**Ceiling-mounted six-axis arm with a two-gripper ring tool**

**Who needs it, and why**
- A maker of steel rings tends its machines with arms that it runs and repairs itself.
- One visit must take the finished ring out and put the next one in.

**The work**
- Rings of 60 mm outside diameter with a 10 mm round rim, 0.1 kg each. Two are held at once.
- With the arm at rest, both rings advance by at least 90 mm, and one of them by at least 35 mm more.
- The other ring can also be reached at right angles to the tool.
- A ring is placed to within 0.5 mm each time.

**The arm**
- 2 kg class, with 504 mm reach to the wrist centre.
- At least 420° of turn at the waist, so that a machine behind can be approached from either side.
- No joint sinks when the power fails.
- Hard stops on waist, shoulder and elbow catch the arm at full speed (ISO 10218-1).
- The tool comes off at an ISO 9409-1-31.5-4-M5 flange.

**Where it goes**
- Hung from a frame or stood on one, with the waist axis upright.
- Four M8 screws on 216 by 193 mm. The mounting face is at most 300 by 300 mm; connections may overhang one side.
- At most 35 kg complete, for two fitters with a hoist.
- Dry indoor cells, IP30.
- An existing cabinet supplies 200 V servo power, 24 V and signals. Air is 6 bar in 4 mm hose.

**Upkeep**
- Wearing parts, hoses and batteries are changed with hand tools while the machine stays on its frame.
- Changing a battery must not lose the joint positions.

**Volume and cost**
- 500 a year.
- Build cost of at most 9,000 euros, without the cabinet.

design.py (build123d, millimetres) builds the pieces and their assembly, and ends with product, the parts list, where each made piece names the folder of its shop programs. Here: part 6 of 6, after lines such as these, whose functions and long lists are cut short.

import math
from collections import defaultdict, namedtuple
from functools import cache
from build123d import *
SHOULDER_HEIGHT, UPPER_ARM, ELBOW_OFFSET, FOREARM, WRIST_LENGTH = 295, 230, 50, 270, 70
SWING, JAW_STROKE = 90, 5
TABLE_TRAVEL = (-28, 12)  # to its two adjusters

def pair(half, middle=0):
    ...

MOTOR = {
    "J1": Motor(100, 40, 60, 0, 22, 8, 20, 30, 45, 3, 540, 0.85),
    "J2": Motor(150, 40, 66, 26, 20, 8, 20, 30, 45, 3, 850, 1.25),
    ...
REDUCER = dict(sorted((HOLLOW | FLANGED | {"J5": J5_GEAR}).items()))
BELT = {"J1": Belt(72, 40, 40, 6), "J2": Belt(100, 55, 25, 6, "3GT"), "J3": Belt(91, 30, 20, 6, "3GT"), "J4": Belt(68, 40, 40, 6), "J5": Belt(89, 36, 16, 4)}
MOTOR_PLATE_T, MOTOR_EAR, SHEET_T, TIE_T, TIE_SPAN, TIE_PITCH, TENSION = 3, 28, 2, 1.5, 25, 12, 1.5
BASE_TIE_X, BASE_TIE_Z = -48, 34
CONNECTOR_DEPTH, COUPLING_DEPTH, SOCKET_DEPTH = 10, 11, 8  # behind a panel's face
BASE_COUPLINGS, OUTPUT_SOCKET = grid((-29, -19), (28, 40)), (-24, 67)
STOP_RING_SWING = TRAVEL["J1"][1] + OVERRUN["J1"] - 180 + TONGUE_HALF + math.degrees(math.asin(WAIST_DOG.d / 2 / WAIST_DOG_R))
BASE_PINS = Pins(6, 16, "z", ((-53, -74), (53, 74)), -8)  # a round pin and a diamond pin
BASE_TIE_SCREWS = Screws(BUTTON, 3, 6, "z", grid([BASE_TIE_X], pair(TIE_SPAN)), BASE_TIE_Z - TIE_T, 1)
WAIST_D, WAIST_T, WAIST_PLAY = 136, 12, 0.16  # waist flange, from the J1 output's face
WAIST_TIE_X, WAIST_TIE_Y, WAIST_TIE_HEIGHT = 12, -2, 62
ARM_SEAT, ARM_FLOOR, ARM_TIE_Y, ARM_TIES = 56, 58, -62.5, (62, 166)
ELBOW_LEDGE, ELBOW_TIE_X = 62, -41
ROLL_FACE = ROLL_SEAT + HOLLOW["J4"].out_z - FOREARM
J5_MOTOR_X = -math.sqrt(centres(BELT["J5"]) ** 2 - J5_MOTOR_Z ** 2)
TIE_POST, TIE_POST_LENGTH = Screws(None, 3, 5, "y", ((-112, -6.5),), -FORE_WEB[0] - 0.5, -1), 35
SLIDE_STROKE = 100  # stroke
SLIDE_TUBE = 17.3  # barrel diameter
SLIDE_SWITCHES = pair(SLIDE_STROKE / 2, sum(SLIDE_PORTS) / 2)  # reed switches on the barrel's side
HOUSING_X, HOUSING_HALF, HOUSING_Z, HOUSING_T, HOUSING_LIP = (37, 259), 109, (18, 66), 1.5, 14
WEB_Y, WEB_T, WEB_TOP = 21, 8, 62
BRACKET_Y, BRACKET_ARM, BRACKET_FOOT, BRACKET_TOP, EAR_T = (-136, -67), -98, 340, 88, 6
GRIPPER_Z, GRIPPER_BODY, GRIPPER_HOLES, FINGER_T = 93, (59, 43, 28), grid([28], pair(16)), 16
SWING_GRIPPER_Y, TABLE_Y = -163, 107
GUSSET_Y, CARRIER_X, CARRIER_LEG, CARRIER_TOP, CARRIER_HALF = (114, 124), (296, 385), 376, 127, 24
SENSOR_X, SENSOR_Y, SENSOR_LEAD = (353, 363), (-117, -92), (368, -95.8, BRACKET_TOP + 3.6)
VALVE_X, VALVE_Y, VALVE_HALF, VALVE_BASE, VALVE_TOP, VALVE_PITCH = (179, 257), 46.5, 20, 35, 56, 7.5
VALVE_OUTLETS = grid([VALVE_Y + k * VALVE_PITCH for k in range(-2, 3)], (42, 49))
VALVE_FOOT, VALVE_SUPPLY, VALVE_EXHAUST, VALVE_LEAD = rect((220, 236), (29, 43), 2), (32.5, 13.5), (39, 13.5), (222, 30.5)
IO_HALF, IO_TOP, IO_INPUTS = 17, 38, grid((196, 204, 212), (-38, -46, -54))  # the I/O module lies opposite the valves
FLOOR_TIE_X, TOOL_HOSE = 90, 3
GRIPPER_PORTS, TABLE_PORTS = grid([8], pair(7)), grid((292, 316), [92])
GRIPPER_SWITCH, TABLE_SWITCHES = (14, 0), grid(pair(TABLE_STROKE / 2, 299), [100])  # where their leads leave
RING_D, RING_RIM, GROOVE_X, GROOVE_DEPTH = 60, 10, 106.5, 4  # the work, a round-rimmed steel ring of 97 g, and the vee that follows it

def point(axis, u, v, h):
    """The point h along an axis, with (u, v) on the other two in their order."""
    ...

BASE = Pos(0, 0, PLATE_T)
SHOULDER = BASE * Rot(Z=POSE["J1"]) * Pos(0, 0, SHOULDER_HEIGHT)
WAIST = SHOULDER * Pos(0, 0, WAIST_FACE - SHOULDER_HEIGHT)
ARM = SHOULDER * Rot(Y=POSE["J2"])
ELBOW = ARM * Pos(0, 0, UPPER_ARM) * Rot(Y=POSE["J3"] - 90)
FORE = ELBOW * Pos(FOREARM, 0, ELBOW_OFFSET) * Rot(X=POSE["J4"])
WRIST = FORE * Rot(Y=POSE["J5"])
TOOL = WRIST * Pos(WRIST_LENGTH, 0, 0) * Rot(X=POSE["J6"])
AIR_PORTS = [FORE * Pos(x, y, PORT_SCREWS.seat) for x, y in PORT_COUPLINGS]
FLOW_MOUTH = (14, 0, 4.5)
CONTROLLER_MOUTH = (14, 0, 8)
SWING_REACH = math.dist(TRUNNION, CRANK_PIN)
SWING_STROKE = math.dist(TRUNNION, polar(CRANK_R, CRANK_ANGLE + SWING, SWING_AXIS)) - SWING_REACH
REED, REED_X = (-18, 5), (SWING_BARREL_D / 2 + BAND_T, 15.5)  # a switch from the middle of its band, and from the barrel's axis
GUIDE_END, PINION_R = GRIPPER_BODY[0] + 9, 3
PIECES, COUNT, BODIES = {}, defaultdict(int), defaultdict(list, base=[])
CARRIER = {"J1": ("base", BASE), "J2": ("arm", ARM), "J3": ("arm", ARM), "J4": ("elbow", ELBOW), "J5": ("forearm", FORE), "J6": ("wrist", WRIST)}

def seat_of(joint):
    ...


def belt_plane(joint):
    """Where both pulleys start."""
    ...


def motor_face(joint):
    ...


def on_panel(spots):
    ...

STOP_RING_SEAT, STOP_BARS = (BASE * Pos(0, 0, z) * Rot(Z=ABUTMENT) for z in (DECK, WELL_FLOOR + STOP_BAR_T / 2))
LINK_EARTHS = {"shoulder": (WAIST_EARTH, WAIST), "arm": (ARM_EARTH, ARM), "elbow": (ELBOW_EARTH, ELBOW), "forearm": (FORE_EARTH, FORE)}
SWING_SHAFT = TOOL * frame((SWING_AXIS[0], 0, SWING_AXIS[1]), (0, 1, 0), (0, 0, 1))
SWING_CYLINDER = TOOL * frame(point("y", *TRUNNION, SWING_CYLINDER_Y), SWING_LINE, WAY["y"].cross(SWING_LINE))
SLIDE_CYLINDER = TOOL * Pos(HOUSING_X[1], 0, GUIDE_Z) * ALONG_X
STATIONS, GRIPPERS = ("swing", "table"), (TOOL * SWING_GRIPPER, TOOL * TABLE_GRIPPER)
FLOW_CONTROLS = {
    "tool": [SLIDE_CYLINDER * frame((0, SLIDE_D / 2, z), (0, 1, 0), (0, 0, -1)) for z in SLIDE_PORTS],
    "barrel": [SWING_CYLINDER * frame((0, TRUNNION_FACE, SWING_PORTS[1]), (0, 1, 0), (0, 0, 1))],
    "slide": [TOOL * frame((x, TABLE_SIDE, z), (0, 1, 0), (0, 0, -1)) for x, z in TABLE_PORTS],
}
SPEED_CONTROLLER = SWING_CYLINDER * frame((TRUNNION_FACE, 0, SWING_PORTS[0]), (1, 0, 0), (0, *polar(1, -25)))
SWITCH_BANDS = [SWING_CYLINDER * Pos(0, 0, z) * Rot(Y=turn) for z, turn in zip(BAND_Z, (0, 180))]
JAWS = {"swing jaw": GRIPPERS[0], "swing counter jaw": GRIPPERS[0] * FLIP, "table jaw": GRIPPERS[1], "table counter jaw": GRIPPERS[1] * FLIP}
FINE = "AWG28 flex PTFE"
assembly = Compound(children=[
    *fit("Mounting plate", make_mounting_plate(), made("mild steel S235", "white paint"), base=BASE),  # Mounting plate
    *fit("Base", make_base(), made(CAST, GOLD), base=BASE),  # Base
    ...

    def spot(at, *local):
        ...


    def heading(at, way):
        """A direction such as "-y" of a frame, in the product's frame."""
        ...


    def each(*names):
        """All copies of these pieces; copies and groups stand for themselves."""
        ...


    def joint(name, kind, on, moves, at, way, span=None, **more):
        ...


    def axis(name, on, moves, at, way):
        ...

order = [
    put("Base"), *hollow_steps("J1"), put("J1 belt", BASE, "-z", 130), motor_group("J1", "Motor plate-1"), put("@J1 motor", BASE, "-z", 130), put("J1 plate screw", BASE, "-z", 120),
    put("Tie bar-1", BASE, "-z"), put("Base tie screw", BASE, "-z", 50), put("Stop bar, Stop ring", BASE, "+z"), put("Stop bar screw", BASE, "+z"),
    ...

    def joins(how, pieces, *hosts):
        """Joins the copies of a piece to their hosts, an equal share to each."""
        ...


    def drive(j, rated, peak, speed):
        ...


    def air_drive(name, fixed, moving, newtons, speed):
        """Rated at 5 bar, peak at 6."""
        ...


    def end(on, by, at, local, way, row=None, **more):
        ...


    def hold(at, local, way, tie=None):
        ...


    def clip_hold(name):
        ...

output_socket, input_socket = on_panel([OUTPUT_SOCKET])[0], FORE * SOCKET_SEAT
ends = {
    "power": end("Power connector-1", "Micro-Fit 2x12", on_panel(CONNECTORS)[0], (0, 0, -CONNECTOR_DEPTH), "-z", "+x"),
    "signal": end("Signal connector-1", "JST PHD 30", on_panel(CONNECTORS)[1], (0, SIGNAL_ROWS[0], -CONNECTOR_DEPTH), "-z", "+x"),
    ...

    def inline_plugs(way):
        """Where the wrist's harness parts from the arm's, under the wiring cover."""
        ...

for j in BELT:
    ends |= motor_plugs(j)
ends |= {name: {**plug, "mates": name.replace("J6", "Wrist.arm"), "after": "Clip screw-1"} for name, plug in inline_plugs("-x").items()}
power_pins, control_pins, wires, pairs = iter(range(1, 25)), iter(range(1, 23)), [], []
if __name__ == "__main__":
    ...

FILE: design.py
    for k, (j, motor) in enumerate(MOTOR.items(), 1):
        phase, first = f"AWG{24 if motor.amps > 1 else 26} flex PTFE 600 V", 5 * k - 4
        wires += [[f"{j} {name}", f"power.{next(power_pins)}", f"{j} motor.{pin}", f"{phase} {colour}", motor.amps] for pin, name, colour in zip((1, 2, 3), "UVW", ("red", "white", "black"))]
        source, size = ("forearm earth.1", "AWG22 flex PTFE") if j == "J6" else (f"power.{next(power_pins)}", phase)
        wires.append(["PE", source, f"{j} motor.4", f"{size} green-yellow", 0])
        if motor.brake:
            wires += [[f"{j} brake{sign}", f"control.{next(control_pins)}", f"{j} motor.{pin}", f"{FINE} {colour}", 0.25] for pin, sign, colour in ((5, "+", "yellow"), (6, "-", "blue"))]
        wires += [["+5V", f"signal.{first}", f"{j} encoder.1", f"{FINE} orange", 0.1], ["GND", f"signal.{first + 1}", f"{j} encoder.2", f"{FINE} grey", 0.1],
                  ["BAT", f"battery.{k}", f"{j} encoder.5", f"{FINE} pink", 0.001], ["GND", f"battery.{k + 6}", f"signal.{first + 1}", f"{FINE} grey", 0.001]]
        cores = [[f"{j} {name}", str(first + n), pin, colour, amps] for n, name, pin, colour, amps in ((2, "data+", "3", "violet", 0.02), (3, "data-", "4", "brown", 0.02), (4, "screen", "6", "bare", 0))]
        pairs.append({"kind": "2x0.08 screened twisted pair robot cable", "d": 2, "from": "signal", "to": f"{j} encoder", "cores": cores})
    lugs = [f"power.{next(power_pins)}", "earth.1", *(f"{body} earth.1" for body in LINK_EARTHS)]
    wires += [["PE", a, b, "AWG18 flex PTFE green-yellow", 0] for a, b in zip(lugs, lugs[1:])]
    wires += [[net, f"control.{next(control_pins)}", to, f"{FINE} {colour}", amps] for net, to, colour, amps in (("+24V", "inputs.5", "red", 0.3), ("0V", "inputs.6", "blue", 0.3), ("+24V", "outputs.5", "red", 0.4))]
    for k in range(1, 5):
        wires += [[f"HAND{k}", f"control.{next(control_pins)}", f"inputs.{k}", f"{FINE} white", 0.01], [f"OUT{k}", f"control.{next(control_pins)}", f"outputs.{k}", f"{FINE} black", 0.1]]

    waist_ties = [hold(WAIST, (WAIST_TIE_X - 5.5, y, WAIST_T + WAIST_TIE_HEIGHT - 7.5), "+z", "Waist bracket-1") for y in pair(TIE_PITCH / 2, WAIST_TIE_Y)]
    # Fine PTFE wires, greased and left loose so that they slide on each other, cross J1 to J5 along their axes, and are held on both sides of each.
    # A bow in the base, one in the elbow and a turn round the J5 hub keep their twist under 800 of the 1000 degrees a metre that they bear.
    arm_harness = {
        "name": "Arm", "after": "Connector box-1", "ends": ends, "wires": wires, "cables": pairs,
        "holds": {
            "base": hold(BASE, (BASE_TIE_X, 0, BASE_TIE_SCREWS.seat - 5.5), "+x", "Tie bar-1"),
            "waist": waist_ties[0],
            "lower": hold(ARM, (0, ARM_TIE_Y - 7, ARM_TIES[0]), "+z", "Tie bar-2"),
            "upper": hold(ARM, (0, ARM_TIE_Y - 5.5, ARM_TIES[1]), "+z", "Tie bar-3"),
            "elbow": hold(ELBOW * Pos(ELBOW_TIE_X, 0, ELBOW_LEDGE - 5) * Rot(Z=30), (0, 0, 0), "+x", "Tie bar-4"),
            "forearm": hold(FORE, (TIE_POST.spots[0][0], 0, 0), "+x", "Tie post-1"),
        },
        "runs": [
            *[[name, 170, "base"] for name in ("power", "signal", "control", "outputs")],
            ["earth", 110, spot(BASE, -112, 0, 55), "base"], ["waist", 66, spot(WAIST, 0, -4, 86), spot(WAIST, -18, 10, 90), "shoulder earth"], ["lower", 65, spot(ARM, -12, -72, 78), "arm earth"],
            ["elbow", 115, spot(ELBOW, -24, 8, 50), spot(ELBOW, -48, 15, 50), spot(ELBOW, -55, 22, 78), "elbow earth"],
            ["forearm", 75, spot(FORE, -104, 12, 3), spot(FORE, -113, 24, -10), spot(FORE, -113, 16, -26), "forearm earth"],
            ["battery", 148, spot(BASE, -92, 0, 115), spot(BASE, -85, 0, 50), "base"],
            ["base", 335, spot(BASE, -14, 28, 16), spot(BASE, 14, 40, 36), spot(BASE, 2, 18, 66), spot(BASE, -3, 3, 95), spot(WAIST, 0, -4, WAIST_T), "waist",
             180, spot(SHOULDER, 0, -16, -16), spot(ARM, -5, -48, -5), spot(ARM, 0, -72, 25), "lower", 106, "upper",
             200, spot(ARM, 0, -68, UPPER_ARM - 24), spot(ELBOW, -2, -46, 6), spot(ELBOW, -25, -26, 24), spot(ELBOW, -52, -20, 45), "elbow",
             255, spot(ELBOW, -14, 18, 44), spot(ELBOW, 4, -2, 20), spot(ELBOW, 30, -20, 36), spot(ELBOW, 70, 0, ELBOW_OFFSET - 2), spot(FORE, ROLL_FACE, 0, -2), "forearm"],
            *[{"via": run, "cover": "twisted"} for name, y in (("motor", -4), ("encoder", 4)) for run in (
                ["base", 120 + y, spot(BASE, -20, 3 * y, 20), spot(BASE, 22, 3 * y, 9), f"J1 {name}"], ["lower", 37 + y, f"J2 {name}"], ["lower", 82 - y, spot(ARM, y - 12, -72, 105), f"J3 {name}"],
                ["elbow", 135 + y, spot(ELBOW, -22, 6, 44), spot(ELBOW, -48, 12, 40), spot(ELBOW, -70, 6, 72), f"J4 {name}"],
                ["forearm", 84 + y, spot(FORE, -99, 22, 0), spot(FORE, J5_MOTOR_X + y, 47, -4), f"J5 {name}"],
                ["forearm", 70, spot(FORE, -98, 14, 4), spot(FORE, -90, 42, 2 + y), f"J6 {name}"])],
            ["forearm", 54, "inputs"],
        ],
    }
    # The hoses bear only 500 degrees a metre, so they are nowhere tied to the wires, and have longer ways of their own:
    # a turn in the base for J1, one in the shoulder for J2, and a wide turn in the elbow for J3 and J4 together.
    hose_ends = {f"in {k}": end(f"Base air coupling-{k}", "fitting", at, (0, 0, -COUPLING_DEPTH), "-z") for k, at in enumerate(on_panel(BASE_COUPLINGS), 1)}
    hose_ends |= {f"out {k}": end(copy, "fitting", at, (0, 0, -COUPLING_DEPTH), "-z", after="Port panel screw-1")
                  for k, (copy, at) in enumerate(zip(each("Hand air coupling", "Tool air coupling"), AIR_PORTS), 1)}
    air_harness = {
        "name": "Air", "after": "Connector box-1", "ends": hose_ends,
        "cables": [{"kind": "PU air hose", "d": 4, "from": f"in {k}", "to": f"out {k}"} for k in range(1, 5)],
        "holds": {"box": hold(BASE, (-122, -24, 32), "+x"), "waist": waist_ties[1], "arm": hold(ARM, (TIE_PITCH, ARM_TIE_Y - 7, ARM_TIES[0]), "+z", "Tie bar-2"),
                  "ports": hold(FORE, (-110, 0, 5), "+x")},
        "runs": [
            *[[f"in {k}", 43, "box"] for k in range(1, 5)],
            ["box", 570, spot(BASE, -60, -30, 16), spot(BASE, -10, -30, 14), spot(BASE, 28, -46, 36), spot(BASE, -6, -62, 52), spot(BASE, -22, -28, 66), spot(BASE, 0, -4, 100),
             spot(WAIST, 0, 4, WAIST_T), "waist",
             240, spot(SHOULDER, 16, 8, -20), spot(SHOULDER, 14, 8, 20), spot(SHOULDER, -8, -6, 27), spot(SHOULDER, -6, -30, 10), spot(ARM, 6, -50, 6), spot(ARM, TIE_PITCH, -68, 25), "arm",
             565, spot(ARM, TIE_PITCH, -70, UPPER_ARM - 24), spot(ELBOW, 2, -46, -9), spot(ELBOW, -22, -12, -6), spot(ELBOW, -42, 14, 16), spot(ELBOW, -28, 30, 42), spot(ELBOW, 15, 20, 56),
             spot(ELBOW, 60, 0, ELBOW_OFFSET + 3), spot(FORE, ROLL_FACE, 0, 3), "ports"],
            *[["ports", length, f"out {k}"] for k, length in enumerate((54, 61, 47, 55), 1)],
        ],
    }
    j6_leads = {f"J6 {name}": end("J6 motor encoder-1", "lead", WRIST * Pos(-47, 12, z) * Rot(Z=30), (0, 0, 0), "+x") for name, z in (("motor", -3), ("encoder", 3))}

    wrist_harness = {
        "name": "Wrist", "after": "J6 adapter screw-1",
        "ends": j6_leads | {name.replace("J6", "arm"): {**plug, "after": "Clip screw-1"} for name, plug in inline_plugs("+x").items()},
        "holds": {"motor": hold(WRIST, (-30, 14.5, 0), "-x", "J6 motor brake-1"), "cheek": {**clip_hold("Cheek clip"), "after": "Clip screw-1"}},
        "wires": [[net, to.replace("J6", "arm"), to, size, amps] for net, _, to, size, amps in wires if to.startswith("J6")],
        "cables": [{**pairs[-1], "from": "arm encoder", "cores": [[net, pin, pin, *rest] for net, _, pin, *rest in pairs[-1]["cores"]]}],
        "runs": [["arm motor", 22, "cheek"], ["arm encoder", 22, "cheek"],
                 ["cheek", 150, spot(FORE, -4, 43, -18), spot(FORE, 20, 44, -6), spot(FORE, 12, 48, 16), spot(FORE, -2, 46, 6), spot(FORE, 4, 26, 0), spot(WRIST, -6, 16, 0), "motor"],
                 *[["motor", 18, name] for name in j6_leads]],
    }

    # The tool's hoses and switch leads follow the slide in a U that rolls through the housing's floor.
    elbows = [end(copy, "fitting", at, FLOW_MOUTH, "+x") for copy, at in zip(each("Flow control"), sum(FLOW_CONTROLS.values(), []))]
    elbows.insert(2, end("Speed controller-1", "fitting", SPEED_CONTROLLER, CONTROLLER_MOUTH, "+x"))
    ports = dict(zip((f"{cylinder} {way}" for cylinder in ("slide", "swing", "table") for way in "AB"), elbows))
    ports |= {f"{STATIONS[k]} gripper {way}": end(f"Gripper body-{k + 1}", "fitting", at, (*port, -GRIPPER_BODY[2] / 2), "-z") for k, at in enumerate(GRIPPERS) for way, port in zip("AB", GRIPPER_PORTS)}
    switches = {f"reed {k}": end(f"Reed switch-{k}", "lead", at, (sum(REED_X) / 2, 2.2, REED[0] + 2), "+y") for k, at in enumerate(SWITCH_BANDS, 1)}
    switches["sensor"] = end("Swing sensor-1", "lead", TOOL, SENSOR_LEAD, "+x")
    switches |= {f"slide reed {k}": end("Slide cylinder-1", "lead", SLIDE_CYLINDER, (-SLIDE_TUBE / 2 - 2.5, 3, z), "+y") for k, z in enumerate(SLIDE_SWITCHES, 1)}
    switches |= {f"table reed {k}": end("Slide table body-1", "lead", TOOL, (x, TABLE_Y + CARRIER_HALF + 2, z), "+y") for k, (x, z) in enumerate(TABLE_SWITCHES, 1)}
    switches |= {f"{STATIONS[k]} gripper reed": end(f"Gripper body-{k + 1}", "lead", at, (*GRIPPER_SWITCH, -GRIPPER_BODY[2] / 2), "-z") for k, at in enumerate(GRIPPERS)}
    outlets = {f"valve {name}": end("Valve terminal-1", "fitting", TOOL, (VALVE_X[0], *yz), "-x") for name, yz in zip(ports, VALVE_OUTLETS)}
    inputs = {f"input {name}": end("IO module-1", "spring", TOOL, (*xy, IO_TOP), "+z") for name, xy in zip(switches, IO_INPUTS)}
    tool_harness = {
        "name": "Tool", "after": "Flow control-5", "ends": ports | switches | outlets | inputs,
        "cables": [*({"kind": "clear PU air hose", "d": TOOL_HOSE, "from": f"valve {name}", "to": name} for name in ports),
                   *({"kind": "2x0.08 grey flex sensor cable", "d": 2, "from": f"input {name}", "to": name,
                      "cores": [["+24V", "1", "1", "brown", 0.02], [name, "2", "2", "blue", 0.02]]} for name in switches)],
        "holds": {name: clip_hold(f"{name.title()} clip") for name in ("web", "loop", "middle", "table", "swing")} | {"window": hold(TOOL, (173, -WEB_Y, WEB_TOP - 12), "-y")},
        "runs": [
            ["valve slide A", 110, spot(TOOL, 164, 21, 44), spot(TOOL, 180, 6, 56), "slide A"], ["valve slide B", 150, spot(TOOL, 95, 31, 48), spot(TOOL, 75, 16, 50), "slide B"],
            *[[name, length, "web"] for name, length in zip([*outlets][2:], (34, 34, 33, 32, 34, 34, 37, 37))],
            ["web", 85, spot(TOOL, 170, 30, 50), spot(TOOL, 173, 0, 56), "window"], *[["window", length, name] for name, length in zip(inputs, (39, 42, 49, 45, 49, 55, 55, 60, 65))],
            *[[f"slide reed {k}", length, spot(TOOL, x, -4, 58), "window"] for k, length, x in ((1, 60, 155), (2, 80, 200))],
            {"via": ["web", 375, spot(TOOL, 90, 48, 46), spot(TOOL, 63, 53, 20), spot(TOOL, 90, 58, -8), spot(TOOL, 240, 59, -8), "loop"], "cover": "braid"},
            ["loop", 118, spot(TOOL, 345, 50, 16), spot(TOOL, 332, 22, 50), "middle"], ["loop", 93, spot(TOOL, 345, 66, 12), spot(TOOL, 332, 84, 38), "table"],
            ["middle", 126, spot(TOOL, 346, -60, 66), "swing"],
            *[["middle", length, spot(TOOL, 342, -30, 90), name] for name, length in (("swing A", 115), ("swing B", 150), ("reed 1", 150), ("reed 2", 150))],
            ["middle", 155, spot(TOOL, 360, -55, 70), spot(TOOL, 392, -78, 94), "sensor"],
            *[["swing", 115, spot(TOOL, 358, -150, 35), f"swing gripper {way}"] for way in ("A", "B", "reed")],
            *[["table", length, spot(TOOL, 326, 142, 46), f"table {way}"] for way, length in zip("AB", (100, 85))],
            *[["table", length, spot(TOOL, 355, 130, 40), f"table gripper {way}"] for way, length in (("A", 115), ("B", 110), ("reed", 118))],
            *[["table", 160 - 23 * k, spot(TOOL, 326, 142, 46), spot(TOOL, x, 150, 85), f"table reed {k}"] for k, (x, _) in enumerate(TABLE_SWITCHES, 1)],
        ],
    }
    valve_lead = {
        "name": "Valve lead", "after": "Valve screw-1",
        "ends": {"coils": end("Valve terminal-1", "lead", TOOL, point("y", *VALVE_LEAD, VALVE_Y - VALVE_HALF), "-y"),
                 "outputs": end("IO module-1", "spring", TOOL, point("y", *VALVE_LEAD, IO_HALF - VALVE_Y), "+y", "+x", pitch=2)},
        "cables": [{"kind": "11x0.08 grey cable", "d": 4.5, "from": "coils", "to": "outputs",
                    "cores": [[net, str(k), str(k), "white", 0.08 if net == "0V" else 0.015] for k, net in enumerate([*(f"coil {name}" for name in ports), "0V"], 1)]}],
        "runs": [["coils", 56, "outputs"]],
    }
    # A 3 mm hose and three fine wires cross the wrist in one braid, which is held on forearm, wrist and tool: a bow beside the cover follows J5,
    # and a loop winds loosely round the neck for a turn of J6 either way. The main slide's 25 litres a minute lose 0.2 bar in this hose
    # J5 has the arm's own range. With this wide tool the controller limits it to 100 degrees, beyond which the adapter can meet the forearm's ports.
    tool_lead = {
        "name": "Tool lead",
        "ends": {"air": end("Tool air coupling-1", "fitting", AIR_PORTS[-1], (0, 0, 7), "+z"),
                 "plug": end("Hand input socket-1", "push-pull 6", input_socket, (0, 0, 2), "+z", exit=heading(FORE, "+y")),
                 "supply": end("Valve terminal-1", "fitting", TOOL, (VALVE_FOOT[0][0], *VALVE_SUPPLY), "-x"),
                 "link": end("IO module-1", "lead", TOOL, (VALVE_X[0], -VALVE_Y, IO_TOP - 10), "-x")},
        "cables": [{"kind": "clear PU air hose", "d": TOOL_HOSE, "from": "air", "to": "supply"}],
        "wires": [[net, f"plug.{pin}", f"link.{core}", f"AWG26 flex PTFE {colour}", amps]
                  for net, pin, core, colour, amps in (("+24V", 5, 1, "brown", 0.3), ("0V", 6, 3, "blue", 0.3), ("HAND1", 1, 4, "black", 0.01))],
        "holds": {"cover": clip_hold("Lead clip"), "wrist": clip_hold("Wrist clip"), "floor": hold(TOOL, (FLOOR_TIE_X, 0, HOUSING_Z[0] - 2.5), "+x", "Housing floor-1")},
        "runs": [["air", 140, spot(FORE, -90, 52, 58), spot(FORE, -116, 63, 28), spot(FORE, -130, 62, 5), "cover"],
                 {"via": ["plug", 110, spot(FORE, -114, 66, 36), spot(FORE, -130, 64, 7), "cover"], "cover": "grey sleeve"},
                 {"via": ["cover", 260, spot(FORE, -65, 82, -38), spot(FORE, -25, 110, -48), spot(FORE, 25, 130, -52), spot(FORE, 58, 106, -42), "wrist",
                          520, spot(WRIST, 45, 145, -70), spot(WRIST, 65, 240, -95), spot(WRIST, 85, 165, -45), spot(WRIST, 105, 70, -10), "floor"], "cover": "grey braid"},
                 ["floor", 138, "supply"], {"via": ["floor", 112, spot(TOOL, 135, -38, 13), "link"], "cover": "grey sleeve"}],
    }

    product = {
        "name": "Six-axis arm with two-gripper ring tool",
        "yearly": 500,
        "pieces": PIECES,
        "bodies": BODIES,
        "stands": False,
        "mounted": ["Mounting plate-1"],
        "joins": [
            *joins("press", "Base dowel", "Mounting plate"), *joins("press", "Base diamond pin", "Mounting plate"),
            *joins("press", "Forearm dowel", "Forearm frame"), *joins("press", "Forearm diamond pin", "Forearm frame"), *joins("press", "Flange dowel", "Tool flange"),
            *joins("press", "Bracket dowel", "Swing bracket"), *joins("press", "Bracket diamond pin", "Swing bracket"), *joins("press", "Carrier dowel", "Slide table carriage"),
            *joins("press", "Output dowel", "Waist flange", "Shoulder", "Elbow", "Forearm frame", "Tool flange"), *joins("press", "Shoulder dowel", "Waist flange"), *joins("press", "Earth nut", "Waist bracket"),
            *joins("press", "Waist dog", "Waist flange"), *joins("press", "Crank cross pin", "Crank"), *joins("press", "Crank cross pin", "Swing shaft"),
            *joins("press", "Belt cover insert", "Belt cover"),  # knurled, and melted in
            *joins("glue", "Waist tube", "Waist flange"), *joins("glue", "Roll tube", "Forearm frame"), *joins("glue", "Plug holder", "Forearm cheek"),
            *joins("glue", "Waist grommet", "Waist tube"), *joins("glue", "Roll grommet", "Roll tube"),
            *joins("glue", "Wrist shim", "Wrist hub"),  # once picked, so that it can't drop off as the hub goes in blind
            *joins("press", "Support bearing outer ring", "Shoulder", "Elbow"),
            *joins("press", "Wrist bearing outer ring", "Wrist housing"), *joins("press", "J5 tail bearing outer ring", "Wrist housing"), *joins("press", "J5 bearing outer ring", "Forearm frame"),
            *joins("glue", "J5 bearing inner ring", "Wrist housing"),  # retaining compound, which also keeps the gear's grease in
            *joins("press", "J5 cap bearing outer ring", "J5 input cap"), *joins("press", "J5 cap bearing inner ring", "J5 input shaft"),
            *joins("press", "Input bearing outer ring", "J2 input cap", "J3 input cap"), *joins("press", "Input bearing inner ring", "Input shaft"),
            *joins("press", "Input lip seal", "J2 input cap", "J3 input cap"), *joins("press", "J6 lip seal", "J6 motor adapter"), *joins("press", "Guide bush", "Guide sleeve"),
            *joins("press", "Swing bush", "Swing bracket"), *joins("press", "Clinch nut", "Channel cover"), *joins("clamp", "Stop collar", "Guide rod"),
            *joins("clamp", "Switch band", "Swing cylinder"),
        ],
        "joints": [
            axis("J1", "base", "shoulder", seat_of("J1"), "+z"), axis("J2", "shoulder", "arm", ARM, "+y"), axis("J3", "arm", "elbow", ELBOW, "+y"),
            axis("J4", "elbow", "forearm", seat_of("J4"), "+z"), axis("J5", "forearm", "wrist", WRIST, "+y"), axis("J6", "wrist", "tool", TOOL, "+x"),
            *[joint(f"{j} input", "hinge", CARRIER[j][0], f"{j} input", belt_plane(j), "+z") for j in BELT],
            *[joint(f"{j} rotor", "hinge", CARRIER[j][0], f"{j} rotor", motor_face(j), "+z") for j in MOTOR],
            joint("stop ring", "hinge", "base", "stop ring", STOP_RING_SEAT, "+z", pair(STOP_RING_SWING)),
            joint("slide", "slide", "tool", "slide", SLIDE_CYLINDER, "+z", (0, SLIDE_STROKE)),
            joint("table", "slide", "slide", "table", GRIPPERS[1], "+x", TABLE_TRAVEL),
            joint("swing", "hinge", "slide", "swing", SWING_SHAFT * Pos(0, 0, BRACKET_ARM), "-z"),
            joint("barrel", "hinge", "slide", "barrel", SWING_CYLINDER, "+y"),
            joint("swing stroke", "slide", "barrel", "piston", SWING_CYLINDER, "+z", (0, SWING_STROKE)),
            *[joint(name, "slide", name.split()[0], name, at * Pos(GUIDE_END, 0, 0), "-y", (0, JAW_STROKE)) for name, at in JAWS.items()],
            *[joint(f"{name} pinion", "hinge", name, f"{name} pinion", at * Pos(GRIPPER_BODY[0], 0, 0), "+x") for name, at in zip(STATIONS, GRIPPERS)],
        ],
        "loops": [{"between": ["piston", "swing"], "at": spot(SWING_CYLINDER, 0, 0, SWING_REACH), "axis": heading(TOOL, "+y")}],
        "stops": [{"joint": "slide", "at": SLIDE_STROKE, "between": ["Stop collar-1", "Guide sleeve-1"]},
                  *[{"joint": "stop ring", "at": at, "between": ["Stop ring-1", bar]} for at, bar in zip(pair(STOP_RING_SWING), each("Stop bar"))],
                  *[{"joint": "table", "at": at, "between": each(*two)} for at, two in zip(TABLE_TRAVEL, (("Slide table carriage", "Rear adjuster"), ("Table dog", "Front adjuster")))],
                  *[{"joint": "swing stroke", "at": at, "between": ["Crank-1", screw]} for at, screw in zip((0, SWING_STROKE), each("Swing stop screw"))]],
        "followers": [{"joint": "stop ring", "between": ["Stop ring-1", "Waist dog-1"], "pushed": True}],
        "couples": [
            # At J2 the reducer's housing travels with the arm and its output stands still, so the input turns the other way.
            *[{"follows": f"{j} input", "drive": j, "ratio": unit.ratio * (1 if j == "J2" else -1), "between": each(f"{j} wave generator", f"{j} reducer output"), "unit": True}
              for j, unit in REDUCER.items()],
            {"follows": "J6 rotor", "drive": "J6", "ratio": -50, "between": each("J6 wave generator", "J6 reducer output"), "unit": True},
            *[{"follows": f"{j} rotor", "drive": f"{j} input", "between": each(f"{j} motor pulley", f"{j} input pulley"), "belt": f"{j} belt-1"} for j in BELT],
            *[{"follows": f"{name} pinion", "drive": f"{name} jaw", "ratio": math.degrees(1 / PINION_R), "between": [f"Gripper pinion-{k}", f"Gripper jaw-{k}"], "unit": True}
              for k, name in enumerate(STATIONS, 1)],
            *[{"follows": f"{name} counter jaw", "drive": f"{name} pinion", "ratio": math.radians(PINION_R), "between": [f"Gripper counter jaw-{k}", f"Gripper pinion-{k}"], "unit": True}
              for k, name in enumerate(STATIONS, 1)],
        ],
        # Motor torque at 3000 rpm x belt x reducer x 0.65 to 0.7, and no more than the reducer's average and peak limits:
        # 64 and 107 N m at J1, 140 and 217 at J2, 51 and 70 at J3, 29 and 56 at J4, 27 and 37 at J5, 4.8 and 12 at J6. No motor runs faster than 7000 rpm.
        # The controller limits J4 to 45 N m, to spare J6's bearing.
        # At rest in their worst poses, with the slide out and two rings, J2 to J6 hold 66, 38, 18, 18 and 2.9 N m: 72 to 77% of their ratings.
        "drives": [
            drive("J1", 21, 62, 300), drive("J2", 88, 217, 150), drive("J3", 50, 70, 280), drive("J4", 24.8, 56, 450), drive("J5", 25, 37, 185), drive("J6", 3.7, 8.3, 720),
            air_drive("slide", "Slide cylinder", "Slide piston", 121, 300), air_drive("table", "Slide table body", "Slide table carriage", 135, 200),
            air_drive("swing stroke", "Swing cylinder", "Swing piston", 121, 50),
            air_drive("swing jaw", "Gripper body-1", "Gripper jaw-1", 50, 50), air_drive("table jaw", "Gripper body-2", "Gripper jaw-2", 50, 50),
        ],
        # The tool weighs more than the bare arm's rated 2 kg, so the wrist's drives, brakes and bearings are sized for the tool itself and one ring in each gripper.
        "tools": [{"on": f"Gripper body-{k + 1}", "at": spot(at, GROOVE_X, 0, 0), "payload_kg": 0.1} for k, at in enumerate(GRIPPERS)],
        "harnesses": [arm_harness, air_harness, wrist_harness, tool_harness, valve_lead, tool_lead],
        "tolerances": {name: {"features": [{"at": [x, y, z], "position": 0.04} for x, y in BASE_PINS.spots]} for name, z in zip(("Mounting plate", "Base"), pair(4))},
        "order": order,
        "show": [
            {"move": {"J1": 50, "J2": 26, "J3": -42, "J4": 56, "J5": 45, "J6": -25.5}, "seconds": 1.4},
            {"move": {"slide": 50, "table": TABLE_TRAVEL[0]}, "seconds": 0.5},
            {"move": {"swing jaw": JAW_STROKE, "table jaw": JAW_STROKE}, "seconds": 0.3},
            {"move": {"slide": 0, "J2": 5, "J3": -35}, "seconds": 0.7},
            {"move": {"J1": 150, "J6": 64.5, "swing stroke": SWING_STROKE}, "seconds": 1.2},
            {"move": {"J2": 26, "J3": -42, "table": 0}, "seconds": 0.7},
            {"move": {"table jaw": 0}, "seconds": 0.3},
            {"move": {"J1": 0, "J2": 0, "J3": 0, "J4": 0, "J5": 0, "J6": 0, "swing stroke": 0, "swing jaw": 0}, "seconds": 1.6},
        ],
        # 19 kg for the arm, plus 8.1 for the plate and an estimated 4.3 for the tool.
        "spec": {"grams": 31400, "ip": 30},
    }
